**Hand-over after the visit to the parcel warehouse**

The customer closes cartons all day and wants a hand-held tape gun dispenser with a pistol grip. One hand must lay the tape, press it down, cut it and smooth the tail, and the next end must be ready for the next carton. The other hand holds the flaps shut. With their other sites and the trade, we plan 100,000 a year.

**Tape**
- 50 mm wide, on card cores of 76.2 mm (3 inch) bore, rolls up to 130 mm across.
- Rolls are changed many times a shift, without tools.
- Packers wear thin gloves and need at least 12 mm of free room to thread the tape. Making that room may take 8 N of thumb force at most, and it must close again by itself.
- The roll must not run on after a pull. Packers want to set its drag themselves, from under 0.05 to at least 0.15 N m, and the setting must stay put.

**Handling**
- They lean on the front of the tool with about 50 N, sometimes 80 N. Nothing may stay bent.
- Snagged tape can jerk at the roll with 60 N.
- At most 400 g without tape.
- The empty tool must fit their issue box, 270 x 170 x 75 mm inside.
- The parts that cut and smooth wear out. They must come off with an ordinary cross-head screwdriver.
- Indoor use, with board dust and now and then a damp loading dock.
- Colours: grey and red.

**Our side**
We are a sheet-metal and plastics shop. A mould may have one slide at most. Assembly is by hand, with no welding.

The designer's answer:

**1. What the hand and the roll ask for**

The brief gives two main loads. A packer leans on the front with 80 N, and a snag pulls at the roll with 60 N. I add 30 N on the blade during a cut and 20 N from a thumb that holds the threading gap open against its stop. The program's load list takes 100 N and 70 N for the first two, to leave a margin.

Frequent roll changes call for an open side. A 130 mm roll sets the layout: everything around it must stay more than 65 mm from its axis.

**2. One steel plate, open on the other side**

- *Two side plates* would support both ends of everything, but one would have to open at each roll change. A plate of about 9,000 mm² in 1.52 mm steel weighs 9,000 x 1.52 x 0.00785 = 107 g. A second would take the estimated 340 g past 400 g.
- *One plate* leaves the loading side free, but bends under loads that stand off it.

I choose one plate, in S355, 1.52 mm thick.
- Leaning: 80 N x 27.8 mm = 2.2 N m. Across at least 50 mm of flat plate that is 2,220 / (50 x 1.52² / 6) = 115 MPa.
- Snag: 60 N x 29.9 mm = 1.8 N m. Over a 30 mm strip at the axle that is 155 MPa.

Stress crowds at the edges of screws and collar, so I want the margin of S355 over mild steel. A panel pressed 1.5 mm deep stiffens the plate and sinks the axle's collar.

**3. Holding the core without a catch**

A retaining clip would hold any core, but it is one more thing to undo with gloves on. Instead the ABS hub has three lobes with nine narrow ribs, 76.7 mm across their crests. That is 0.5 mm more than the 76.2 mm bore, so they bite. The hub narrows at the front to lead the core on, and lips at the back stop it.

The bearing is 24.5 mm long and ends 0.6 mm short of the roll's middle. A 60 N snag tips the hub with only 60 x 0.6 = 36 N mm, while the brake spring, one turn short of its tightest setting, seats it with 52 N x 7.5 mm = 390 N mm. Only below about 5 N of spring force can such a snag cock the hub, within its 0.2 mm of play. A 12 mm bearing would end 13 mm short, and 790 N mm would lift the hub off its seat.

**4. A brake that the roll cannot unscrew**

A screw bearing straight on the turning hub would be turned by it. So a steel friction ring, keyed on the axle's hexagon, lies between hub and spring. An M5 screw presses a cap on the spring, the spring presses the ring on the hub, and the hub runs against a nylon washer.

Seven turns of 0.8 mm take the 10.4 N/mm spring from 2 to 60 N. With assumed friction of 0.35 at 7.2 mm and 0.25 at 6.4 mm, the drag reaches 60 x (0.35 x 7.2 + 0.25 x 6.4) = 247 N mm, or 0.25 N m. The cap stops on the axle's end, and a locking patch holds the screw.

**5. Threading room that closes by itself**

A fixed 12 mm gap would let the tape's end fall back. A sprung steel guide does both jobs: its two lips hold the tape on the roller, and the thumb swings it 35 degrees to open about 16 mm. The spring gives 54 N mm closed and 83 N mm open. At a lever of 16.8 mm the thumb feels 3.2 to 4.9 N.

**6. Pressing, cutting and wiping**

The roller is nominally 35 mm across, a rubber sleeve on a PP core. It turns on a post moulded in one piece with the ABS shroud and stands about 2 mm proud of cheek and plate on the carton side. If the post alone carried the 80 N, its plate end would see 80 x 27 / 91 mm³ = 24 MPa; ABS yields at about 40.

A trigger-driven blade would need a lever, pivot and return spring. A fixed blade cuts when the packer tips the tool forward, so it wins. Fourteen teeth at 3.8 mm span 53.2 mm. Behind them a 1.5 mm PP flap wipes the tail and springs back. Two screws clamp both.

The clear path is 54 mm wide, which leaves 2.6 mm beside the tape at the plate and 1.4 mm at the cheek.

**7. Grip and colours**

The ABS handle has ribs along its draw and is about 26 mm thick at the hand. Handle and shroud enter the plate with 6.9 mm spigots, so that the screws only clamp. Leaning puts about 190 N on a handle spigot, or 190 / (6.9 x 1.1) = 25 MPa. The plate's powder coat and the brake's cap are red. On the grey mouldings, red comes as two glued pieces, a handle cover and a shroud insert, because each mould shot has one colour.

**8. Making 100,000 a year**

- *Side plate:* blanked from coil, embossed, trimmed and pierced, then powder coated. Panel walls slope at 32 degrees.
- *Guide:* progressive die, tumbled and zinc plated. Reliefs separate the bends.
- *Friction ring and blade:* compound dies. The ring is tumbled and plated; the blade is hardened and ground.
- *Axle and pivot pin:* cold headed and plated, with no undercuts. The axle is drilled and tapped at both ends.
- *Handle, shroud, flap:* moulds with one slide each, for the guide's slot, the blade's seat, and the flap's sole and holes.
- *Hub, cap, roller core, cover, insert:* moulds without slides. Draft is 0.6 degrees on most walls. The gates of core, cover and insert sit on hidden faces with free room over them.
- *Springs:* coiled. *Sleeve:* cut from extruded EPDM tube.
- *Bought:* M10 nylon washer; four collar-head plate screws, two blade screws, one axle screw and one brake screw.

**9. Putting it together**

1. Screw the axle to the plate.
2. Put the guide's ears in the handle's slot, drop the spring between them and push in the pin.
3. Screw the handle to the plate, which traps the pin's head.
4. Push the sleeve on the core and the roller on its post. Slide the shroud in so that the roller lifts the guide, drop the spigots into the plate and drive two screws.
5. Slide on washer, hub, friction ring, spring and cap; turn in the brake screw.
6. Glue in cover and insert.
7. Lay blade and flap on the shelf and drive two screws.
8. Set the brake and make a trial cut.

**10. Check against the brief**

| Target | Verdict |
|---|---|
| 50 mm tape, 76.2 mm core | Path met: 54 mm. Grip to be tested: 0.5 mm bite is nominal, without the tolerances of core and hub |
| 130 mm roll | Met: handle and hood stand 67.2 mm from the axis, 2.2 mm clear; about 1.9 with the hub's play used up |
| Roll change without tools | No tool needed: the core pushes on from the open side. The force in gloves isn't shown and must be measured |
| Threading room 12 mm, 8 N, self-closing | Met: about 16 mm, 4.9 N at the middle of the thumb tab |
| Drag under 0.05 to 0.15 N m | To be tested: 0.01 to 0.25 expected. With friction of 0.2 it starts at 0.16 and drops below 0.15 after about 0.5 mm of wear; the spring must then be stiffer. Packers set it with a screwdriver. Whether it stops a full roll running on needs a trial |
| Setting stays put | To be tested: keyed ring, locking patch |
| One-handed laying, cutting and wiping, next end ready | To be tested on cartons |
| 80 N lean, 60 N snag | To be tested: the sums above stay below yield; the grip's root needs a load test |
| 400 g | To be tested: estimate 340 g |
| Box 270 x 170 x 75 mm | Met: 240 x 148 x 66 mm over flap, hub and screw heads |
| Worn parts off with a screwdriver | Met: two cross-head screws |
| Dust and damp | To be tested: steel is painted, zinc plated or stainless, but the brake spring is only blackened and must become stainless, with its rate worked out again |
| Grey and red | Met for plate and visible mouldings; the roller is black |
| One slide per mould, no welding | Met |

Still open before release:
- A true 75 mm core is too tight to push on by hand, and one over 76.7 mm is not gripped. The buyer must give the cores' tolerance before the ribs are fixed.
- The brake is only meant to stop overrun: 0.25 N m on a 130 mm roll is 3.8 N of tape pull. The cut relies on the tape's peel and the roll's inertia for the rest, so the carton trial must include a nearly empty roll.
- A fall on a full roll may bend the plate at the axle. I must ask the buyer for a drop height and check the plate for it.
- The hub's back is 1.4 mm off the plate and could rub after heavy wear of its rear face; a life test must show whether the gap has to grow.
- The roller runs on a moulded post and its sleeve has no shoulder: the post's wear in dust and any creep of the sleeve belong in the same test.
- The blade screws bear on the flap's PP foot and may need retightening. Steel bushes in the foot, not in the model yet, must take the clamping force.
- The flap takes a set if bent much beyond 20 mm at its tip; the 15 degrees planned for wiping are about 16 mm, and the carton trial must show whether packers bend it further.

design.py (build123d, millimetres) builds the pieces and their assembly, and ends with product, the parts list, where each made piece names the folder of its shop programs. Its other words: bodies: what moves as one, the first standing still; joins: how the copies of a body hold; joints: a tree, each at 0 in the pose drawn; holds_by: the pair that keeps a setting, or hand, or load; lifted: off the floor for this move; flexible: thin and springy; stops: copies that meet at the end of a range; followers: pushed along until they touch; springs: their two ends; order: each copy with the way it comes from, and how far; show: about six seconds of the product at work; comes_out: pulls right out; limbs: a latch, tab or flap that bends as part of its piece; yearly: how many are made in a year; spec: the ratings, loads, sizes and flows of such a product.

FILE: design.py
"""Pistol-grip dispenser for 50 mm packing tape.

The layout lies on the side plate: origin on the hub's axis, x to the back, y up from the grip, z out of the plate.
"""
from math import acos, atan2, cos, degrees, hypot, radians, sin, tan

from build123d import *


PIVOT = Vector(-49.5, -76.5)  # guide pin, in the nose of the handle
CHEEK = Vector(-86, -48.5)  # centre of the shroud's round end
PATH = 54  # clear width for 50 mm tape
TILT = 54.7  # the tool rests on its roller and the butt of its grip
DRAFT = 0.6
SLOPE = tan(radians(DRAFT))
GLUE_GAP, EDGE_R, ROOT_R = 0.1, 0.6, 0.7
RUNNING_PLAY, SCREW_CLEARANCE = 0.3, 0.4  # on the diameter
UP = (Align.CENTER, Align.CENTER, Align.MIN)

# Screws: diameter, length, head diameter, head height, point; then the collar's diameter and thickness
PLATE_SCREW = (4.2, 16, 7.4, 3.05, 3.4, 10, 0.9)  # DIN 968
AXLE_SCREW = (5, 10, 8.6, 3.75, 0.6, 11.5, 1.1)  # DIN 967
BLADE_SCREW = (3.9, 13, 7.4, 3.2, 3.1)
BRAKE_SCREW = (5, 16, 9.5, 3.7, 0.6)
PLATE_PILOT, BLADE_PILOT, PILOT_DEPTH = 3.4, 3.2, 18  # at the mouth of a tapered hole
SPIGOT_D, SPIGOT_H = 6.9, 1.3  # each boss enters the plate and takes the shear; its screw swells it tight

# Handle, about the pivot and its middle plane
HEAD_L, HEAD_R, HEAD_W, SLOT_W, SLOT_BACK, COVER_W = 47, 9, 54, 15, 7, 11
HEAD_WALL, WEB, HEAD_RIB, SLOT_WALL, COVER_T = 2.4, 2.4, 2, 3, 1.5
HANDLE_SCREWS, HANDLE_BOSS_D, PIN_SEAT_D, PIN_BOSS_D = (16, 46), 9, 5.2, 8.6
COVER_RIBS, NOSE_REST = (6, 16, 31, 46), 3.4  # the cover lies on these ribs, and on a rest ahead of the pin
RIDGE_FIRST, RIDGE_PITCH, RIDGES, RIDGE_L, RIDGE_R, RIDGE_H = 44, 3.9, 16, 41, 0.8, 0.5
GRIP_PITCH, GRIP_RIB, GRIP_WALL, BUTT_WALL = 8.4, 2, 3.8, 2.2
GRIP = [(28, 54.5, 22), (31, 58.5, 16), (34.5, 61.5, 13.4), (34, 63.8, 13), (31.5, 66.1, 13), (33.5, 68.4, 13), (36.5, 70.7, 13),
        (38.5, 73, 13), (39.5, 75.3, 13), (39.5, 77.5, 13), (38.5, 78.8, 13), (37, 79, 12.5), (35.5, 77.5, 11.5)]  # front, back, half thickness at each pitch
BUTT = [(4, 35.5, 75.5, 10.5), (7.5, 37.5, 73, 9), (9.5, 41, 69.5, 8)]  # below the last rib, then as above
NECK_POCKET = (-3, 29, 55.5, 0)  # where the first pocket starts, behind the head; the back wall meets the head at full thickness

# Shroud, about the centre of its round end
CHEEK_R, CHEEK_T, CHEEK_RIM = 16.2, 5, 3
BRIDGE, BRIDGE_R, BRIDGE_FRONT = Vector(11.7, 36.8), 8, 4.6
NOSE, NOSE_R, SHELF_Y = Vector(-17.3, 31.4), 4.7, 30.7
INSERT_CORNER, INSERT_CORNER_R = Vector(-18.4, 32.6), 0.5
CHEEK_FLOOR, INSERT_T, BRIDGE_WALL = 3.5, 1.4, 3
SHELF_FRONT, SHELF_DEPTH, SHELF_WALL, SHELF_BOSS_D = -14, 11.5, 2.4, 8.2
SHROUD_SCREW, FLAP_RIB = Vector(9.5, 25), 1.8
POST = Vector(-0.3, -1.2)  # off centre, so that the roller stands 2 or more proud of cheek and plate on the carton side
POST_D, POST_CORE_D, SHROUD_BOSS_D, SHROUD_BOSS_CORE_D = 11, 6, 9.4, 5  # at their roots

# Roller
ROLLER_D = 35
ROLLER_L, DRUM_D, CORE_WALL, SLEEVE_L = 53.2, 29, 1.8, 52
DRUM_LEAD, SPOKES, SPOKE_T, SPOKE_TURN = (0.7, 2.5), 4, 1.4, 45  # the lead-in is narrower than the sleeve's bore
GATE_R, GATE_SPOKE_T = 10, 2  # one spoke runs out to the end, carries the gate and leads the melt to the web
GATE_D = 3.2  # the sprue's root, and the tip of the round pad that continues it along that spoke
GATE_GROOVE_W, GATE_GROOVE_H = 4, 0.7  # at its floor; the gate's vestige runs free in this ring groove of the cheek
SLEEVE_BORE = 28.2  # drawn as cut; stretched over the drum, the sleeve grows 0.7 across at its ends and 1.1 at its middle

# Blade and flap, about the line of their screws
BLADE_X, SCREW_SPAN = -5.7, 29.5
BLADE_TIP, TEETH, TOOTH_PITCH, TOOTH_H = 15, 14, 3.8, 4.4
BLADE_T, BLADE_BACK, BEVEL = 0.46, 8, 35
FLAP_W, FLAP_H, FLAP_T, FLAP_BACK, FLAP_BEAD = 52.5, 70.5, 1.5, 8.4, 0.6
FOOT_T, FOOT_FRONT, FOOT_CHAMFER = 2, 8.3, 3
FLAP_ROOT, FLAP_BEND = 8, 15  # up to here it leans on two ribs of the bridge; how far it bends in wiping

# Guide, about the pivot: x along its plate, z toward the pin
GUIDE_T, GUIDE_DROP, GUIDE_ANGLE, GUIDE_BEND_R = 1.52, 10.3, -48, 1.25
WING_W, WING_BACK, WING_R, CORNER_R, NECK_W, NECK_R, NECK_BACK, EAR_R = 46, -10.3, 3, 0.8, 14.2, 4, 1.2, 5.7
TAB_FRONT, TAB_BACK, TAB_L = -20, -13.5, 7
LIP_ANGLE, LIP_OVERRUN, LIP_GAP, LIP_RELIEF = 55, 2, 12, 1  # two lips lie tangent to the roller, so that tape slides under them both ways
GUIDE_OPEN, HEEL_FLAT, HEEL_R = 35, (8, 4), 1.5  # the heel's flat meets the slot's back between these depths under the pin
GUIDE_REST, TOE_H = -3, 4  # without the roller, the toe meets the slot's back at this angle and height
PIN_D, PIN_L, PIN_HEAD_D, PIN_HEAD_H, PIN_LEAD, PIN_FLOAT = 5, 38, 8, 1.6, 0.5, 0.4
WIRE, COIL_R, COIL_PITCH = 1, 3.6, 1.1
COILS, GUIDE_LEG, HANDLE_LEG, PRELOAD = 9, 13, 9, 65  # 3 to 5 N at the thumb tab

# Hub, from its back face
HUB_R, HUB_L, HUB_TIP_R, HUB_TAPER, HUB_TURN = 37.5, 50, 34, 12, -44
SCALLOP_R, SCALLOP_AT = 58, 22
LIP_R, LIP_H, LIP_T = 19, 2, 1.2
CORE_BORE, CORE_BITE = 76.2, 0.5  # standard 3 inch tape core
RIB_H, RIB_FLANK, RIB_CREST, RIB_RAMP, RIB_ANGLE = 1.8, 1.2, (1, 0.1), 3, 7.7  # the crest runs parallel to the axis; only the flanks have draft
RECESS_R, RECESS_RIM, RECESS_FLOOR = 15, 41.5, 35
HUB_GAP, HUB_WALL, WELL_D, WELL_FLOOR = 1.4, 2, 20, 27.1
HUB_PLAY = 0.2  # its bearing reaches to about the middle of the roll

# Axle and brake, from the plate's face
AXLE_D, AXLE_HEX, AXLE_LEAD, COLLAR_D, COLLAR_T = 10, 8, 0.8, 16, 2
REAR_RING_BORE, REAR_RING_D, REAR_RING_T = 10.5, 20, 2  # nylon washer M10
RING_D, RING_T, RING_WEAR = 18.4, 0.91, 1.5  # the friction ring can sink so far before it meets the axle's shoulder
CAP_D, CAP_TOP, CAP_CONE_D, CAP_SEAT_H = 19, 38.9, 14, 1.2
CAP_H, CAP_WALL = 7.5, 1.5
SPRING_D, SPRING_WIRE, SPRING_COILS, SPRING_FREE = 12.5, 1.3, 2, 13
THREAD_PITCH, TURNS_IN, TURNS_OUT = 0.8, 1, 6  # M5; the spring goes from 2 to 60 N, the drag to 0.25 N m
TAP_DEPTH, ROOT_TAP_DEPTH = 15, 12

# Side plate
PLATE_T, PLATE_NOSE, PLATE_CHIN = 1.52, CHEEK + Vector(-16.1, 33), PIVOT.X - 6  # 16 gauge
PLATE_HUB_R, PLATE_NOTCH = 15, PIVOT + Vector(-31.3, 18.3)
PANEL_DEPTH, PANEL_ANGLE, PANEL_FILLET = 1.5, 32, 2
PANEL = [(0, 0, 11.5), (-36, -6, 8), (-61, -26, 8), (-67, -50, 8), (-62, -60, 7), (-4, -60, 7)]  # x, y, radius of each corner
ISLAND = [(-23, -18, 11), (-59, -45, 8), (-20, -44, 10)]

# Worked out
PIVOT_Z = HEAD_W / 2
ROLLER = CHEEK + POST
BLADE_AT = CHEEK + Vector(BLADE_X, SHELF_Y, PATH / 2)
PLATE_HOLES = [ROLLER, CHEEK + SHROUD_SCREW, *(PIVOT + Vector(x, 0) for x in HANDLE_SCREWS)]
REAR_RING_Z = COLLAR_T - PANEL_DEPTH
THRUST = REAR_RING_Z + REAR_RING_T - HUB_GAP  # the hub's rear thrust face
FRICTION_Z = HUB_GAP + WELL_FLOOR
SPRING_Z = FRICTION_Z + RING_T
SPRING_L = CAP_TOP - CAP_WALL - SPRING_Z
HEX_Z = FRICTION_Z - RING_WEAR
AXLE_END = CAP_TOP - CAP_WALL - TURNS_IN * THREAD_PITCH  # stops the cap
ENGAGED = AXLE_END + BRAKE_SCREW[1] - CAP_TOP - CAP_SEAT_H  # thread of the brake screw in the axle
BEND_OUT = GUIDE_BEND_R + GUIDE_T
_roller = (ROLLER - PIVOT).rotate(Axis.Z, -GUIDE_ANGLE)
_touch = _roller + Vector(ROLLER_D / 2, 0).rotate(Axis.Z, LIP_ANGLE - 90)  # where the lips lie on the roller
_slant, _setback = (-GUIDE_DROP - _touch.Y) / sin(radians(LIP_ANGLE)), BEND_OUT * tan(radians(LIP_ANGLE / 2))
GUIDE_FRONT = _touch.X + _slant * cos(radians(LIP_ANGLE)) + _setback  # the lips' bend starts here
GUIDE_LIP = _slant - _setback + LIP_OVERRUN
TOE = Vector(SLOT_BACK - HEEL_R, TOE_H).rotate(Axis.Z, -GUIDE_ANGLE - GUIDE_REST)
HEEL = [Vector(SLOT_BACK - HEEL_R, -depth).rotate(Axis.Z, -GUIDE_ANGLE - GUIDE_OPEN) for depth in HEEL_FLAT]


def polar(r, angle):
    return Vector(r * cos(radians(angle)), r * sin(radians(angle)))


def belt(circles, grow=0):
    """The face inside a belt round circles (x, y, radius), listed counter-clockwise."""
    rings = [(Vector(x, y), r + grow) for x, y, r in circles]
    runs = []
    for (a, ra), (b, rb) in zip(rings, rings[1:] + rings[:1]):
        side = degrees(atan2((b - a).Y, (b - a).X) - acos((ra - rb) / (b - a).length))
        runs.append(Edge.make_line(a + polar(ra, side), b + polar(rb, side)))
    arcs = [Edge.make_tangent_arc(a @ 1, a % 1, b @ 0) for a, b in zip(runs, runs[1:] + runs[:1])]
    return Face(Wire(runs + arcs))


def turned(points, rounded=()):
    """A solid of revolution about z from points (radius, z); the corners listed in rounded get the root radius."""
    with BuildPart(mode=Mode.PRIVATE) as solid:
        with BuildSketch(Plane.XZ) as profile:
            Polygon(*points, align=None)
            if rounded:
                fillet([profile.vertices().sort_by_distance(points[k])[0] for k in rounded], ROOT_R)
        revolve(axis=Axis.Z)
    return solid.part


def taper_pin(d, start, end, at=(0, 0)):
    """A round post or core pin along z that narrows by the draft from start to end."""
    return Pos(*tuple(at)[:2]) * turned([(0, start), (d / 2, start), (d / 2 - SLOPE * abs(end - start), end), (0, end)])


def spigot(z, at):
    """The end of a screw boss, which enters the side plate below z"""
    radius = SPIGOT_D / 2
    return Pos(*tuple(at)[:2], z) * turned([(0, 0), (radius, 0), (radius, 0.2 - SPIGOT_H), (radius - 0.2, -SPIGOT_H), (0, -SPIGOT_H)])


def hex_hole():
    """Keys the side plate and the friction ring on the axle"""
    return RegularPolygon((AXLE_HEX + RUNNING_PLAY) / 2, 6, major_radius=False, mode=Mode.PRIVATE)


def plate_outline():
    bottom = PIVOT.Y - HEAD_R
    back = belt([(0, 0, PLATE_HUB_R), (PLATE_NOSE.X, PLATE_NOSE.Y, NOSE_R), (CHEEK.X, CHEEK.Y, CHEEK_R), (PIVOT.X + HEAD_L, PIVOT.Y, HEAD_R)])
    with BuildSketch() as outline:
        add(back)
        Polygon((PLATE_NOTCH.X, PLATE_NOTCH.Y), (PLATE_CHIN, bottom), (PIVOT.X + HEAD_L, bottom), (0, 0), align=None)
        fillet(outline.vertices().sort_by_distance((PLATE_CHIN, bottom))[0], HEAD_R)
        fillet(outline.vertices().sort_by_distance(PLATE_NOTCH)[0], 3)
    return outline.sketch


def pressed(depth):
    """All that lies behind the plate's surface at this depth in the sheet, with its panel and island."""
    shift, run = depth * tan(radians(PANEL_ANGLE / 2)), PANEL_DEPTH / tan(radians(PANEL_ANGLE))
    face, floor = Pos(0, 0, -depth), Pos(0, 0, -depth - PANEL_DEPTH)
    with BuildPart() as form:
        with Locations((-45, -35, -depth - 10)):
            Box(160, 140, 20)
        extrude(face * belt(PANEL, shift), -PANEL_DEPTH, taper=90 - PANEL_ANGLE, mode=Mode.SUBTRACT)
        extrude(floor * belt(ISLAND, run - shift), PANEL_DEPTH, taper=90 - PANEL_ANGLE)
        for level, radius in ((face, PANEL_FILLET + PLATE_T - depth), (floor, PANEL_FILLET + depth)):
            flats = form.faces().filter_by(Plane.XY).filter_by(lambda f: abs(f.center().Z - level.position.Z) < 0.01)
            fillet(flats.edges().filter_by(lambda e: e.length < 120), radius)
    return form.part


def make_side_plate():
    with BuildPart() as plate:
        extrude(plate_outline(), -10)
        add(pressed(0), mode=Mode.INTERSECT)
        add(pressed(PLATE_T), mode=Mode.SUBTRACT)
        with Locations(*PLATE_HOLES):
            Hole((SPIGOT_D + RUNNING_PLAY) / 2)
        with BuildSketch():
            add(hex_hole())
        extrude(amount=-10, mode=Mode.SUBTRACT)
    return plate.part


def grip_half():
    """One side of the grip: an oval loft with a pocket between each two ribs."""
    last = -GRIP_PITCH * (len(GRIP) - 1)
    rows = [(-GRIP_PITCH * k, *row) for k, row in enumerate(GRIP)]
    butt = [(last - below, *row) for below, *row in BUTT]
    with BuildPart() as grip:
        for y, front, back, half in rows + butt:
            with BuildSketch(Plane.XZ.offset(-y)):
                with BuildLine():
                    Bezier((front, 0), (front + 0.5, half * 4 / 3), (back - 0.5, half * 4 / 3), (back, 0))
                    Line((back, 0), (front, 0))
                make_face()
        loft()
        with BuildSketch(Plane.YZ):  # draft on the butt
            Polygon((butt[-1][0], 0), (butt[-1][0] + 0.5, 15), (butt[-1][0] - 5, 15), align=None)
        extrude(amount=100, mode=Mode.SUBTRACT)
        ends = rows[1:] + [(butt[-1][0] + BUTT_WALL - GRIP_RIB / 2, *butt[-2][1:])]
        ends[0] = NECK_POCKET
        with BuildSketch(Plane.XY.offset(WEB / 2)):
            for (y0, front0, back0, _), (y1, front1, back1, _) in zip(ends, ends[1:]):
                y0, y1 = y0 - GRIP_RIB / 2, y1 + GRIP_RIB / 2
                Polygon((front0 + GRIP_WALL, y0), (front1 + GRIP_WALL, y1), (back1 - GRIP_WALL, y1), (back0 - GRIP_WALL, y0), align=None)
        extrude(amount=PIVOT_Z - 2, taper=-1, mode=Mode.SUBTRACT)
    return grip.part


def head_outline(r):
    return belt([(0, 0, r), (HEAD_L, 0, r)])


def guide_slot(reach=2 * HEAD_R):
    """The slot for the guide's ears, opening toward the nose."""
    with BuildPart() as slot:
        with BuildSketch(Plane.YZ.offset(SLOT_BACK)):
            Rectangle(3 * HEAD_R, SLOT_W)
        extrude(amount=-reach, taper=-DRAFT)
    return slot.part


def head_room(r, ribs, extras):
    """The hollow in one side of the head, around the slot's walls, its cross ribs and its bosses or rests"""
    with BuildPart() as room:
        extrude(Pos(0, 0, PIVOT_Z) * head_outline(r), WEB / 2 - PIVOT_Z, taper=DRAFT)
        with BuildSketch():
            Rectangle(2 * (SLOT_BACK + HEAD_WALL), 3 * HEAD_R)
        extrude(amount=SLOT_W / 2 + SLOT_WALL, taper=DRAFT, mode=Mode.SUBTRACT)
        with BuildSketch():
            with Locations(*[(x, 0) for x in ribs]):
                Rectangle(HEAD_RIB, 3 * HEAD_R)
        extrude(amount=PIVOT_Z - COVER_T, taper=DRAFT, mode=Mode.SUBTRACT)
        add(extras, mode=Mode.SUBTRACT)
    return room.part


def make_handle():
    along = [RIDGE_FIRST - k * RIDGE_PITCH for k in range(RIDGES)]
    r, wall = HEAD_R + RIDGE_H - RIDGE_R, SLOT_W / 2 + SLOT_WALL
    ridges = [(x, r) if x > 0 else polar(r, 90 - degrees(x / HEAD_R)) for x in along]
    rest = extrude(Pos(-NOSE_REST, 0) * Rectangle(HEAD_R, HEAD_RIB, align=(Align.MAX, Align.CENTER)), PIVOT_Z - COVER_T, taper=DRAFT)
    bosses = [taper_pin(PIN_BOSS_D, 0, PIVOT_Z - PIN_HEAD_H - PIN_FLOAT), *(taper_pin(HANDLE_BOSS_D, 0, PIVOT_Z, (x, 0)) for x in HANDLE_SCREWS)]
    with BuildPart() as handle:
        extrude(head_outline(HEAD_R), PIVOT_Z, taper=DRAFT)
        fillet(handle.edges().group_by(Axis.Z)[-1], EDGE_R)
        add([taper_pin(2 * RIDGE_R, 0, RIDGE_L / 2, at) for at in ridges])
        add(grip_half())
        mirror(about=Plane.XY)
        add(head_room(COVER_W / 2 + GLUE_GAP, COVER_RIBS, rest), mode=Mode.SUBTRACT)
        add(head_room(HEAD_R - HEAD_WALL, HANDLE_SCREWS, bosses).mirror(Plane.XY), mode=Mode.SUBTRACT)
        add([spigot(-PIVOT_Z, (x, 0)) for x in HANDLE_SCREWS])
        add(guide_slot(), mode=Mode.SUBTRACT)
        Hole(PIN_SEAT_D / 2)
        add(taper_pin(PIN_SEAT_D + 2 * SLOPE * (PIVOT_Z - wall), -PIVOT_Z, -wall), mode=Mode.SUBTRACT)
        add([taper_pin(PLATE_PILOT, -PIVOT_Z - SPIGOT_H, -WEB, (x, 0)) for x in HANDLE_SCREWS], mode=Mode.SUBTRACT)
    return handle.part


def make_handle_cover():
    with BuildPart() as cover:
        extrude(head_outline(COVER_W / 2), -COVER_T, taper=DRAFT)
    return cover.part


def cheek_outline():
    return belt([(0, 0, CHEEK_R), (BRIDGE.X, BRIDGE.Y, BRIDGE_R), (NOSE.X, NOSE.Y, NOSE_R)])


def insert_outline(grow=0):
    return belt([(0, 0, CHEEK_R - CHEEK_RIM), (BRIDGE.X, BRIDGE.Y, BRIDGE_R - CHEEK_RIM), (INSERT_CORNER.X, INSERT_CORNER.Y, INSERT_CORNER_R)], grow)


def flap_ribs():
    """Behind each blade screw, a rib carries the flap's heel and rises behind its leaf"""
    floor, back, wall = SHELF_Y - SHELF_DEPTH + 1, BLADE_X + FLAP_BACK, BRIDGE_FRONT + 1
    with BuildPart() as ribs:
        for side in (-1, 1):
            for front, top in ((BLADE_X + SHELF_BOSS_D / 2 - 1, SHELF_Y), (back - SLOPE * (SHELF_Y - floor), SHELF_Y + FLAP_ROOT)):
                with BuildSketch(Plane((front, floor, PATH / 2 + side * SCREW_SPAN / 2), x_dir=(1, 0, 0), z_dir=(0, 1, 0))):
                    Rectangle(wall - front, FLAP_RIB, align=(Align.MIN, Align.CENTER))
                extrude(amount=top - floor, taper=DRAFT)
    return ribs.part


def shelf_cut(reach=20):
    """The blade's seat, and the pockets and pilot holes under it"""
    seat = Plane((BLADE_X, SHELF_Y, PATH / 2), x_dir=(1, 0, 0), z_dir=(0, 1, 0))
    screws = [(0, side * SCREW_SPAN / 2) for side in (-1, 1)]
    back, length = (BRIDGE_FRONT - BLADE_X, 0), BRIDGE_FRONT - SHELF_FRONT
    with BuildPart() as cut:
        with BuildSketch(seat), Locations(back):
            Rectangle(length + 1, PATH, align=(Align.MAX, Align.CENTER))
        extrude(amount=reach, taper=-DRAFT)
        with BuildSketch(seat), Locations(back):
            RectangleRounded(length - SHELF_WALL, PATH - 2 * SHELF_WALL, ROOT_R, align=(Align.MAX, Align.CENTER))
        extrude(amount=SHELF_WALL - SHELF_DEPTH, taper=DRAFT)
        add([seat * taper_pin(SHELF_BOSS_D, -SHELF_DEPTH, 0, at) for at in screws], mode=Mode.SUBTRACT)
        add([seat * taper_pin(BLADE_PILOT, 1, -SHELF_DEPTH - 0.5, at) for at in screws])
    return cut.part


def gate_groove():
    """A ring with sloped flanks in the cheek's inner face, behind the roller's end"""
    inner, outer, depth = GATE_R - GATE_GROOVE_W / 2, GATE_R + GATE_GROOVE_W / 2, GATE_GROOVE_H
    return Pos(POST.X, POST.Y, PATH) * turned([(inner - depth, 0), (outer + depth, 0), (outer, depth), (inner, depth)], (2, 3))

def make_shroud():
    shelf_bottom, wall = SHELF_Y - SHELF_DEPTH, BRIDGE_FRONT + BRIDGE_WALL
    with BuildPart() as shroud:
        extrude(Pos(0, 0, PATH) * cheek_outline(), CHEEK_T, taper=DRAFT)
        fillet(shroud.edges().group_by(Axis.Z)[-1], EDGE_R)
        with BuildSketch(mode=Mode.PRIVATE) as bridge:  # hood, front wall and shelf
            with BuildLine():
                front = Polyline((wall, BRIDGE.Y), (wall, shelf_bottom), (SHELF_FRONT, shelf_bottom), (SHELF_FRONT, SHELF_Y + 1), (BRIDGE.X - BRIDGE_R, SHELF_Y + 1), (BRIDGE.X - BRIDGE_R, BRIDGE.Y))
                hood = CenterArc(BRIDGE, BRIDGE_R, 180, -180)
                lip = Line(hood @ 1, hood @ 1 - Vector(BRIDGE_WALL, 0))
                TangentArc(lip @ 1, front @ 0, tangent=(0, 1))
            make_face()
        extrude(Pos(0, 0, PATH) * -bridge.face(), PATH, dir=(0, 0, -1), taper=DRAFT)
        add(taper_pin(SHROUD_BOSS_D, PATH, 0, SHROUD_SCREW))
        add(taper_pin(POST_D, PATH, 0, POST))
        add([shelf_cut(), gate_groove()], mode=Mode.SUBTRACT)
        add(flap_ribs())
        extrude(Pos(0, 0, PATH + CHEEK_T) * insert_outline(), CHEEK_FLOOR - CHEEK_T, taper=DRAFT, mode=Mode.SUBTRACT)
        for at, d in ((POST, POST_CORE_D), (SHROUD_SCREW, SHROUD_BOSS_CORE_D)):  # cored from the cheek
            add(spigot(0, at))
            add(taper_pin(d, PATH + CHEEK_FLOOR, PILOT_DEPTH + 2, at), mode=Mode.SUBTRACT)
            add(taper_pin(PLATE_PILOT, -SPIGOT_H, PILOT_DEPTH, at), mode=Mode.SUBTRACT)
    return shroud.part


def make_shroud_insert():
    with BuildPart() as insert:
        extrude(insert_outline(-GLUE_GAP), -INSERT_T, taper=DRAFT)
    return insert.part


def make_roller_core():
    """Bearing tube, web and drum, about the middle of its length. Spokes mark the end that goes on the tapered post first"""
    half, lean = ROLLER_L / 2, ROLLER_L / 2 * SLOPE
    bore, drum = (POST_D + RUNNING_PLAY) / 2 - PATH / 2 * SLOPE, DRUM_D / 2 + lean
    with BuildPart() as core:
        end = [(drum - lean, half - DRUM_LEAD[1]), (drum - lean - DRUM_LEAD[0], half)]
        add(turned([(bore - lean, -half), *[(r, -z) for r, z in end[::-1]], (drum, 0), *end, (bore + lean, half)]))
        tube, rim = bore + CORE_WALL, drum - CORE_WALL - lean
        for side in (-1, 1):
            add(turned([(tube + lean, side * CORE_WALL / 2), (rim - lean / 2, side * CORE_WALL / 2), (rim + lean / 2, side * half), (tube, side * half)], (0, 1)), mode=Mode.SUBTRACT)
        for count, thickness, height in ((SPOKES, SPOKE_T, half - DRUM_LEAD[1]), (1, GATE_SPOKE_T, half)):
            with BuildSketch(), PolarLocations((tube + rim) / 2, count, SPOKE_TURN):
                Rectangle(rim - tube + CORE_WALL, thickness)
            extrude(amount=height, taper=DRAFT)
        add(taper_pin(GATE_D + 2 * lean, 0, half, polar(GATE_R, SPOKE_TURN)))
    return core.part


def make_roller_sleeve():
    with BuildPart() as sleeve:
        Cylinder(ROLLER_D / 2, SLEEVE_L)
        Hole(SLEEVE_BORE / 2)
    return sleeve.part


def tooth_line(setback=0):
    return [(setback - BLADE_TIP + TOOTH_H * (1 - k % 2), (TEETH - k) * TOOTH_PITCH / 2) for k in range(2 * TEETH + 1)]


def blade_outline(setback=0):
    half = TEETH * TOOTH_PITCH / 2
    return [*tooth_line(setback), (BLADE_BACK, -half), (BLADE_BACK, half)]


def make_blade():
    setback = BLADE_T / tan(radians(BEVEL)) * hypot(TOOTH_H, TOOTH_PITCH / 2) / (TOOTH_PITCH / 2)  # each flank is bevelled from below
    with BuildPart() as blade:
        for z, back in ((0, setback), (BLADE_T, 0)):
            with BuildSketch(Plane.XY.offset(z)):
                Polygon(*blade_outline(back), align=None)
        loft(ruled=True)
        with GridLocations(0, SCREW_SPAN, 1, 2):
            Hole((BLADE_SCREW[0] + SCREW_CLEARANCE) / 2)
    return blade.part


def make_flap():
    """x across, y up, z toward the teeth."""
    back, face = -FLAP_BACK, FLAP_T - FLAP_BACK
    with BuildPart() as flap:
        with BuildSketch(Plane.ZY) as side:
            Polygon((back, 0), (FOOT_FRONT, 0), (FOOT_FRONT, 0.7), (FOOT_FRONT - FOOT_CHAMFER, FOOT_T - SLOPE * (FOOT_FRONT - FOOT_CHAMFER)), (face, FOOT_T - SLOPE * face),
                    (face, FLAP_H - 3), (face + FLAP_BEAD, FLAP_H - 2), (face + FLAP_BEAD, FLAP_H), (back, FLAP_H), align=None)
            fillet(side.vertices().sort_by_distance((face, FOOT_T))[0], 1)
        extrude(amount=FLAP_W / 2, both=True)
        with BuildSketch(Plane.XY.offset(back)):
            Rectangle(FLAP_W, 3 * FLAP_H)
        extrude(amount=FLAP_BACK + FOOT_FRONT, taper=DRAFT, mode=Mode.INTERSECT)
        with Locations(Plane.XZ), GridLocations(SCREW_SPAN, 0, 2, 1):
            Cylinder((BLADE_SCREW[0] + SCREW_CLEARANCE) / 2, 3 * FOOT_T, mode=Mode.SUBTRACT)
    return flap.part


def guide_plate():
    """The flat part of the guide: wings, thumb tab and the neck between the ears."""
    wing, neck = WING_W / 2, NECK_W / 2 - BEND_OUT
    with BuildSketch() as plate:
        Polygon((GUIDE_FRONT, wing), (GUIDE_FRONT, -wing), (TAB_FRONT, -wing), (TAB_FRONT, -wing - TAB_L), (TAB_BACK, -wing - TAB_L), (TAB_BACK, -wing), (WING_BACK, -wing),
                (WING_BACK, -neck), (NECK_BACK, -neck), (NECK_BACK, neck), (WING_BACK, neck), (WING_BACK, wing), align=None)
        fillet(plate.vertices().sort_by_distance((WING_BACK, wing))[0], WING_R)
        fillet(plate.vertices().filter_by(lambda v: GUIDE_FRONT + 0.01 < v.X and v.Y < 1 - wing), CORNER_R)
        fillet([plate.vertices().sort_by_distance((WING_BACK, side * neck))[0] for side in (-1, 1)], NECK_R)
        with Locations((GUIDE_FRONT, 0)):
            RectangleRounded(2 * LIP_RELIEF, LIP_GAP, CORNER_R, mode=Mode.SUBTRACT)
    return plate.sketch


def guide_ear(side):
    """One ear with its heel, seen along the pin, from the top of its bend. The one on the thumb's side has the toe."""
    foot, low = GUIDE_BEND_R - GUIDE_DROP, HEEL[0]
    toe = [(0, 0, EAR_R), (TOE.X, TOE.Y, HEEL_R)] if side < 0 else []
    with BuildSketch() as ear:
        add(belt([(0, 0, EAR_R), *((heel.X, heel.Y, HEEL_R) for heel in HEEL), *toe]))
        Polygon((-EAR_R, 0), (-EAR_R, foot), (NECK_BACK, foot), (NECK_BACK, foot + 1), (low.X, low.Y - HEEL_R), (low.X, low.Y), align=None)
        Circle((PIN_D + RUNNING_PLAY) / 2, mode=Mode.SUBTRACT)
    return ear.sketch


def guide_lip():
    """One lip, from the end of its bend along -x"""
    with BuildSketch() as lip:
        with Locations((0, LIP_GAP / 2)):
            Rectangle(GUIDE_LIP, (WING_W - LIP_GAP) / 2, align=(Align.MAX, Align.MIN))
        fillet(lip.vertices().group_by(Axis.X)[0], CORNER_R)
    return lip.sketch


def bend_section(angle):
    """The section of a bend of the guide, from +y toward +x."""
    with BuildSketch() as bend:
        Circle(BEND_OUT)
        Circle(GUIDE_BEND_R, mode=Mode.SUBTRACT)
        Polygon((0, 0), polar(2 * BEND_OUT, 90 - angle), (0, 2 * BEND_OUT), align=None, mode=Mode.INTERSECT)
    return bend.sketch


def make_guide():
    ear_bend = Plane((NECK_BACK, NECK_W / 2 - BEND_OUT, GUIDE_BEND_R - GUIDE_DROP), x_dir=(0, 1, 0), z_dir=(-1, 0, 0))
    lip_bend = Plane((GUIDE_FRONT, LIP_GAP / 2, -GUIDE_DROP - BEND_OUT), x_dir=(-1, 0, 0), z_dir=(0, 1, 0))
    lip_face = Plane(Pos(GUIDE_FRONT, 0, -GUIDE_DROP - BEND_OUT) * Rot(0, -LIP_ANGLE, 0) * Pos(0, 0, GUIDE_BEND_R))
    ear_section, lip_section, lip = bend_section(90), bend_section(LIP_ANGLE), guide_lip()
    with BuildPart() as folds:
        extrude(ear_bend * ear_section, EAR_R + NECK_BACK, dir=ear_bend.z_dir)
        extrude(lip_bend * lip_section, (WING_W - LIP_GAP) / 2, dir=lip_bend.z_dir)
        extrude(lip_face * lip, GUIDE_T, dir=lip_face.z_dir)
    with BuildPart() as guide:
        extrude(Pos(0, 0, -GUIDE_DROP) * guide_plate(), GUIDE_T, dir=(0, 0, -1))
        add([folds.part, folds.part.mirror(Plane.XZ)])
        for side in (-1, 1):
            extrude(Plane.XZ.offset(-side * NECK_W / 2) * guide_ear(side), GUIDE_T, dir=(0, -side, 0))
    return guide.part


def make_pivot_pin():
    """Its head is trapped between the side plate and a boss of the handle"""
    with BuildPart() as pin:
        Cylinder(PIN_D / 2, PIN_L, align=UP)
        chamfer(pin.edges().sort_by(Axis.Z)[-1], PIN_LEAD)
        Cylinder(PIN_HEAD_D / 2, PIN_HEAD_H, align=UP)
    return pin.part


def spring_path():
    """Leg on the slot's back, coils, leg on the edge of the guide's neck. Opening the guide winds it tighter."""
    enters = degrees(atan2(HANDLE_LEG, COIL_R) - acos((SLOT_BACK - WIRE * 0.16) / hypot(HANDLE_LEG, COIL_R)))
    leaves = GUIDE_ANGLE + degrees(atan2(-GUIDE_DROP, NECK_BACK) - acos((COIL_R + WIRE / 2) / hypot(GUIDE_DROP, NECK_BACK)))
    turns = COILS - 1 + (leaves - enters) % 360 / 360
    coil = Pos(0, 0, -turns * COIL_PITCH / 2) * Rot(0, 0, enters) * Edge.make_helix(COIL_PITCH, turns * COIL_PITCH, COIL_R)
    return Edge.make_line(coil @ 0 - polar(HANDLE_LEG, enters + 90), coil @ 0), coil, Edge.make_line(coil @ 1, coil @ 1 + polar(GUIDE_LEG, leaves + 90)), turns


def make_guide_spring():
    path = Wire(spring_path()[:3])
    with BuildPart() as spring:
        with BuildSketch(Plane(path @ 0, z_dir=path % 0)):
            Circle(WIRE / 2)
        sweep(path=path, is_frenet=True, transition=Transition.TRANSFORMED)
    return spring.part


def scallops(grow=0):
    return [place * taper_pin(2 * (SCALLOP_R + grow + HUB_L * SLOPE), HUB_L, 0) for place in PolarLocations(SCALLOP_AT + SCALLOP_R, 3, 60).locations]


def hub_rib():
    """One of the nine ribs that bite into the core; its ramp leads the core on."""
    crest, knee = (CORE_BORE + CORE_BITE) / 2, HUB_L - HUB_TAPER
    with BuildPart() as rib:
        for z, r, w in ((LIP_T, crest, RIB_CREST[0]), (knee - RIB_RAMP, crest, RIB_CREST[1]), (knee - 0.2, HUB_R - 0.6, RIB_CREST[1])):
            with BuildSketch(Plane.XY.offset(z)):
                Polygon((r, -w / 2), (r, w / 2), (r - RIB_H, w / 2 + RIB_FLANK), (r - RIB_H, -w / 2 - RIB_FLANK), align=None)
        loft(ruled=True)
    return rib.part


def hub_bore():
    """It narrows as the axle does, so that the play is the same all along"""
    return taper_pin(AXLE_D + HUB_PLAY, THRUST, WELL_FLOOR)


def make_hub():
    knee, bore, well, w, rib = HUB_L - HUB_TAPER, (AXLE_D + HUB_PLAY) / 2, WELL_D / 2, HUB_WALL, hub_rib()
    with BuildPart() as room:
        add(turned([(0, 0), (HUB_R - w, 0), (HUB_R - w - knee * SLOPE, knee), (HUB_TIP_R - w + 0.4, HUB_L - w - 1), (RECESS_R + w + 0.2, RECESS_RIM - w + 0.8),
                    (RECESS_R + w, RECESS_FLOOR - w), (well + w + 0.3, RECESS_FLOOR - w), (well + w, WELL_FLOOR - w), (bore + w + 0.7, WELL_FLOOR - w), (bore + w + 0.4, THRUST), (0, THRUST)], (3, 4, 6, 8)))
        add(scallops(w), mode=Mode.SUBTRACT)
    with BuildPart() as hub:
        add(turned([(0, 0), (HUB_R, 0), (HUB_R - knee * SLOPE, knee), (HUB_TIP_R, HUB_L), (RECESS_R, RECESS_RIM), (RECESS_R - 0.2, RECESS_FLOOR),
                    (well + 0.2, RECESS_FLOOR), (well, WELL_FLOOR), (0, WELL_FLOOR)], (5, 7)))
        with PolarLocations(HUB_R + LIP_H - LIP_R, 3):  # the core stops on these lips
            Cylinder(LIP_R, LIP_T, align=UP)
        add([Rot(0, 0, lobe + k * RIB_ANGLE) * rib for lobe in (0, 120, 240) for k in (-1, 0, 1)])
        add(scallops(), mode=Mode.SUBTRACT)
        fillet(hub.faces().sort_by_distance((HUB_R - 10, 0, HUB_L))[0].outer_wire().edges(), EDGE_R)
        add([room.part, hub_bore()], mode=Mode.SUBTRACT)
    return hub.part


def make_axle():
    """From its collar's seat on the plate. One hexagon keys it in the plate, the other keys the friction ring"""
    end, corner = AXLE_END + PANEL_DEPTH, AXLE_HEX / 2 / cos(radians(30))
    with BuildPart() as axle:
        with BuildSketch(Plane.XY.offset(-SPIGOT_H)):
            RegularPolygon(corner, 6)
        extrude(amount=SPIGOT_H + end)
        add(turned([(0, -SPIGOT_H), (AXLE_D, -SPIGOT_H), (corner + AXLE_LEAD, end - 2 * AXLE_LEAD), (corner - AXLE_LEAD, end), (0, end)]), mode=Mode.INTERSECT)
        Cylinder(COLLAR_D / 2, COLLAR_T, align=UP)
        Cylinder(AXLE_D / 2, COLLAR_T + REAR_RING_T, align=UP)
        add(taper_pin(AXLE_D, COLLAR_T + REAR_RING_T, HEX_Z + PANEL_DEPTH))
        for face, depth in ((Plane.XY.offset(end), TAP_DEPTH), (-Plane.XY.offset(-SPIGOT_H), ROOT_TAP_DEPTH)):
            with Locations(face):
                Cylinder(BRAKE_SCREW[0] / 2, 2 * depth, mode=Mode.SUBTRACT)
                Cylinder((BRAKE_SCREW[0] - THREAD_PITCH) / 2, 2 * (depth + 3 * THREAD_PITCH), mode=Mode.SUBTRACT)
    return axle.part


def make_rear_ring():
    """Spacer and thrust face behind the hub"""
    with BuildPart() as ring:
        Cylinder(REAR_RING_D / 2, REAR_RING_T, align=UP)
        Hole(REAR_RING_BORE / 2)
    return ring.part


def make_friction_ring():
    """A steel washer that brakes the hub, and slides on the axle's hexagon without turning"""
    with BuildPart() as ring:
        with BuildSketch():
            Circle(RING_D / 2)
            add(hex_hole(), mode=Mode.SUBTRACT)
        extrude(amount=RING_T)
    return ring.part


def make_brake_spring():
    """Between the cap and the friction ring, at its fitted length"""
    with BuildPart() as spring:
        Cylinder(SPRING_D / 2, SPRING_L, align=UP)
        Hole(SPRING_D / 2 - SPRING_WIRE)
    return spring.part


def make_cap():
    with BuildPart() as cap:
        add(taper_pin(CAP_D, -CAP_H, 0))
        fillet(cap.edges().sort_by(Axis.Z)[-1], 1.2)
        Cone(CAP_CONE_D / 2, BRAKE_SCREW[2] / 2, CAP_SEAT_H, align=UP)
        inside = CAP_D / 2 - CAP_WALL
        add(turned([(0, -CAP_H), (inside, -CAP_H), (inside - CAP_H * SLOPE, -CAP_WALL), (0, -CAP_WALL)], (2,)), mode=Mode.SUBTRACT)
        Hole((BRAKE_SCREW[0] + SCREW_CLEARANCE) / 2)
    return cap.part


def make_screw(d, length, head_d, head_h, point, collar_d=0, collar_t=0):
    """A pan head screw with a cross recess, with or without a collar."""
    with BuildPart() as screw:
        Cylinder(head_d / 2, head_h, align=UP)
        fillet(screw.edges().sort_by(Axis.Z)[-1], 0.6 * head_h)
        if collar_d:
            Cylinder(collar_d / 2, collar_t, align=UP)
        add(turned([(0, 0), (d / 2, 0), (d / 2, point - length), (max(d / 2 - point, 0.4), -length), (0, -length)]))
        for plane in (Plane.XZ, Plane.YZ):
            with BuildSketch(plane):
                Polygon((-d / 2, head_h), (-d / 6, head_h / 3), (d / 6, head_h / 3), (d / 2, head_h), align=None)
            extrude(amount=d / 9, both=True, mode=Mode.SUBTRACT)
    return screw.part


POSE = Pos(0, 0, ROLLER_D / 2 - ROLLER.rotate(Axis.Z, TILT).Y) * Location(Plane.XZ) * Rot(0, 0, TILT)
LEVEL = Rot(-90, 0, 0)  # a sheet piece's z along the layout's y

if __name__ == "__main__":
    plate_screw, blade_screw = make_screw(*PLATE_SCREW), make_screw(*BLADE_SCREW)
    pivot, cheek, roller, blade = POSE * Pos(PIVOT.X, PIVOT.Y, PIVOT_Z), POSE * Pos(CHEEK), POSE * Pos(ROLLER), POSE * Pos(BLADE_AT)
    assembly = Compound(children=[
        POSE * make_side_plate(),  # Side plate-1
        pivot * make_handle(),  # Handle-1
        pivot * Pos(0, 0, PIVOT_Z) * make_handle_cover(),  # Handle cover-1
        pivot * Rot(0, 0, GUIDE_ANGLE) * LEVEL * make_guide(),  # Guide-1
        pivot * make_guide_spring(),  # Guide spring-1
        POSE * Pos(PIVOT) * make_pivot_pin(),  # Pivot pin-1
        cheek * make_shroud(),  # Shroud-1
        cheek * Pos(0, 0, PATH + CHEEK_FLOOR + INSERT_T) * make_shroud_insert(),  # Shroud insert-1
        roller * Pos(0, 0, PATH / 2) * make_roller_core(),  # Roller core-1
        roller * Pos(0, 0, PATH / 2) * make_roller_sleeve(),  # Roller sleeve-1
        blade * LEVEL * make_blade(),  # Blade-1
        blade * Pos(0, BLADE_T) * Rot(0, -90, 0) * make_flap(),  # Flap-1
        *[blade * Pos(0, BLADE_T + FOOT_T, side * SCREW_SPAN / 2) * LEVEL * blade_screw for side in (-1, 1)],  # Blade screw
        *[POSE * Pos(at.X, at.Y, -PLATE_T) * Rot(180, 0, 0) * plate_screw for at in PLATE_HOLES],  # Plate screw
        POSE * Pos(0, 0, -PANEL_DEPTH) * make_axle(),  # Axle-1
        POSE * Pos(0, 0, -PANEL_DEPTH - PLATE_T) * Rot(180, 0, 0) * make_screw(*AXLE_SCREW),  # Axle screw-1
        POSE * Pos(0, 0, REAR_RING_Z) * make_rear_ring(),  # Rear ring-1
        POSE * Pos(0, 0, HUB_GAP) * Rot(0, 0, HUB_TURN) * make_hub(),  # Hub-1
        POSE * Pos(0, 0, FRICTION_Z) * make_friction_ring(),  # Friction ring-1
        POSE * Pos(0, 0, SPRING_Z) * make_brake_spring(),  # Brake spring-1
        POSE * Pos(0, 0, CAP_TOP) * make_cap(),  # Cap-1
        POSE * Pos(0, 0, CAP_TOP + CAP_SEAT_H) * Rot(0, 0, -TILT) * make_screw(*BRAKE_SCREW),  # Brake screw-1
    ])


def placed(point, z=0):
    """A point of the layout in the product's frame."""
    return list((POSE * Pos(Vector(point) + Vector(0, 0, z))).position)


def way(x, y, z):
    return list(Vector(placed((x, y, z))) - POSE.position)


def bought_screw(name, sizes, pitch, grams):
    """A negative pitch forms its own thread."""
    return {"bought": name, "finish": ZINC, "material": "steel", "grams": grams, "threads": [{"male": True, "d": sizes[0], "pitch": pitch, "from": [0, 0, 0], "to": [0, 0, -sizes[1]]}]}


GREY, RED, ZINC = "#b9b2ab plastic", "#c42b32 plastic", "zinc steel"
OUT, BACK = way(0, 0, 1), way(0, 0, -1)
handle_leg, _, guide_leg, _ = spring_path()

product = {
    "name": "Packing tape gun, 50 mm",
    "yearly": 100000,

    "pieces": {
        "Side plate": {"folder": "side_plate", "material": "structural steel S355", "finish": "#a3161b paint"},
        "Handle": {"folder": "handle", "material": "ABS", "finish": GREY},
        "Handle cover": {"folder": "handle_cover", "material": "ABS", "finish": RED},
        "Guide": {"folder": "guide", "material": "mild steel S235", "finish": ZINC},
        "Guide spring": {"folder": "guide_spring", "material": "stainless spring steel 301", "finish": "stainless steel", "flexible": True},
        "Pivot pin": {"folder": "pivot_pin", "material": "cold-heading steel C10C", "finish": ZINC},
        "Shroud": {"folder": "shroud", "material": "ABS", "finish": GREY},
        "Shroud insert": {"folder": "shroud_insert", "material": "ABS", "finish": RED},
        "Roller core": {"folder": "roller_core", "material": "PP", "finish": "black plastic"},
        "Roller sleeve": {"folder": "roller_sleeve", "material": "rubber EPDM", "finish": "black rubber"},
        "Blade": {"folder": "blade", "material": "stainless steel 420", "finish": "stainless steel"},
        "Flap": {"folder": "flap", "material": "PP", "finish": GREY, "flexible": True},  # only its 1.5 mm leaf bends, the foot is stiff
        "Axle": {"folder": "axle", "material": "cold-heading steel C10C", "finish": ZINC},
        "Rear ring": {"bought": "NYLON M10", "finish": "white plastic"},
        "Hub": {"folder": "hub", "material": "ABS", "finish": GREY},
        "Friction ring": {"folder": "friction_ring", "material": "steel DC01", "finish": ZINC},
        "Brake spring": {"folder": "brake_spring", "material": "spring steel", "finish": "blackened steel"},
        "Cap": {"folder": "cap", "material": "ABS", "finish": RED},
        "Blade screw": {"bought": "TAPPING 3.9x13", "finish": ZINC},
        "Plate screw": bought_screw("collar head tapping screw DIN 968 ST4.2x16", PLATE_SCREW, -1.4, 2.4),
        "Axle screw": bought_screw("collar head screw DIN 967 M5x10", AXLE_SCREW, THREAD_PITCH, 3.3),
        "Brake screw": bought_screw("pan head screw ISO 7045 M5x16 with nylon locking patch", BRAKE_SCREW, THREAD_PITCH, 3.7),
    },
    "bodies": {"frame": ["Side plate-1"], "hub": ["Hub-1"], "roller": ["Roller core-1", "Roller sleeve-1"], "guide": ["Guide-1"], "adjuster": ["Brake screw-1"], "cap": ["Cap-1"]},
    "joins": [["Handle cover-1", "Handle-1", "glue"], ["Shroud insert-1", "Shroud-1", "glue"], ["Roller sleeve-1", "Roller core-1", "press"]],
    "joints": [
        {"name": "unwind", "type": "hinge", "on": "frame", "moves": "hub", "at": placed((0, 0), HUB_GAP + WELL_FLOOR / 2), "axis": OUT, "holds_by": ["Friction ring-1", "Hub-1"]},
        {"name": "press", "type": "hinge", "on": "frame", "moves": "roller", "at": placed(ROLLER, PATH / 2), "axis": OUT},
        {"name": "thread", "type": "hinge", "on": "frame", "moves": "guide", "at": placed(PIVOT, PIVOT_Z), "axis": OUT, "range": [0, GUIDE_OPEN], "lifted": True},  # tape is threaded with the tool in the hand
        # The cap follows the screw until the spring lets go; further out, the screw leaves its thread and frees cap, spring and hub
        {"name": "brake", "type": "screw", "on": "frame", "moves": "adjuster", "at": placed((0, 0), CAP_TOP), "axis": BACK, "pitch": THREAD_PITCH,
         "range": [-360 * ENGAGED / THREAD_PITCH, 360 * TURNS_IN], "holds_by": ["Brake screw-1", "Axle-1"], "comes_out": True},
        {"name": "squeeze", "type": "slide", "on": "frame", "moves": "cap", "at": placed((0, 0), CAP_TOP), "axis": BACK, "range": [-TURNS_OUT * THREAD_PITCH, TURNS_IN * THREAD_PITCH]},
    ],
    "followers": [{"joint": "squeeze", "between": ["Cap-1", "Brake screw-1"], "toward": -1}],
    "stops": [{"joint": "thread", "at": 0, "between": ["Guide-1", "Roller sleeve-1"]}, {"joint": "thread", "at": GUIDE_OPEN, "between": ["Guide-1", "Handle-1"]},
              {"joint": "squeeze", "at": TURNS_IN * THREAD_PITCH, "between": ["Cap-1", "Axle-1"]}],
    "limbs": [{"name": "wipe", "of": "Flap-1", "box": [[-FLAP_W, FLAP_ROOT, -FLAP_BACK - 1], [FLAP_W, FLAP_H + 1, 0]],
               "at": placed(BLADE_AT + Vector(FLAP_BACK - FLAP_T / 2, BLADE_T + FLAP_ROOT)), "axis": BACK, "range": [0, FLAP_BEND]}],
    "springs": [{"copy": "Guide spring-1", "from": ["frame", placed(PIVOT + handle_leg @ 0, PIVOT_Z)], "to": ["guide", placed(PIVOT + guide_leg @ 1, PIVOT_Z)]},
                {"copy": "Brake spring-1", "from": ["frame", placed((0, 0), SPRING_Z)], "to": ["cap", placed((0, 0), SPRING_Z + SPRING_L)]}],
    "order": [
        {"put": ["Side plate-1"]},
        {"put": ["Axle-1"], "from": OUT, "travel": 10},
        {"put": ["Axle screw-1"], "from": BACK, "travel": 15},
        {"group": "handle", "steps": [
            {"put": ["Handle-1"]},
            {"put": ["Guide-1"], "from": way(-1, 0, 0), "travel": 25},
            {"put": ["Guide spring-1"], "from": way(0, 1, 0), "travel": 30},
            {"put": ["Pivot pin-1"], "from": BACK, "travel": 60}]},
        {"put": ["@handle"], "from": OUT, "travel": 20},
        {"put": ["Plate screw-3", "Plate screw-4"], "from": BACK, "travel": 20},
        {"group": "head", "steps": [
            {"put": ["Shroud-1"]},
            {"group": "roller", "steps": [{"put": ["Roller core-1"]}, {"put": ["Roller sleeve-1"], "from": OUT, "travel": 55}]},
            {"put": ["@roller"], "from": BACK, "travel": 55}]},
        {"put": ["@head"], "path": [way(0, 0, 2), way(0, 50, 0)]},  # the roller lifts the guide off its rest, then the spigots drop into the plate
        {"put": ["Plate screw-1", "Plate screw-2"], "from": BACK, "travel": 20},
        *({"put": [copy], "from": OUT, "travel": 55} for copy in ("Rear ring-1", "Hub-1", "Friction ring-1", "Brake spring-1", "Cap-1", "Brake screw-1")),
        {"put": ["Handle cover-1", "Shroud insert-1"], "from": OUT, "travel": 10},
        *({"put": copies, "from": way(0, 1, 0), "travel": 20} for copies in (["Blade-1"], ["Flap-1"], ["Blade screw-1", "Blade screw-2"])),
    ],
    # A hand leaning on the roller, the cut, a jerk on stuck tape, and a thumb that holds the guide against its stop
    "spec": {"loads": [{"on": "Roller sleeve-1", "newtons": 100, "way": [0, 0, 1], "at": placed(ROLLER + polar(ROLLER_D / 2, -90 - TILT), PATH / 2)},
                       {"on": "Blade-1", "newtons": 30, "way": way(1, 0, 0), "at": placed(BLADE_AT - Vector(BLADE_TIP - TOOTH_H, 0))},
                       {"on": "Hub-1", "newtons": 70, "way": way(-0.6, -0.8, 0), "at": placed((0, 0), PATH / 2)},
                       {"joint": "thread", "newtons": 20}]},
    "show": [{"move": {"thread": GUIDE_OPEN}, "seconds": 0.8}, {"move": {"thread": 0}, "seconds": 0.5}, {"move": {"brake": -720}, "seconds": 1},
             {"move": {"unwind": 360, "press": -360 * CORE_BORE / ROLLER_D}, "seconds": 2.5, "steady": True},
             {"move": {"wipe": FLAP_BEND}, "seconds": 0.6}, {"move": {"wipe": 0}, "seconds": 0.6}],
}
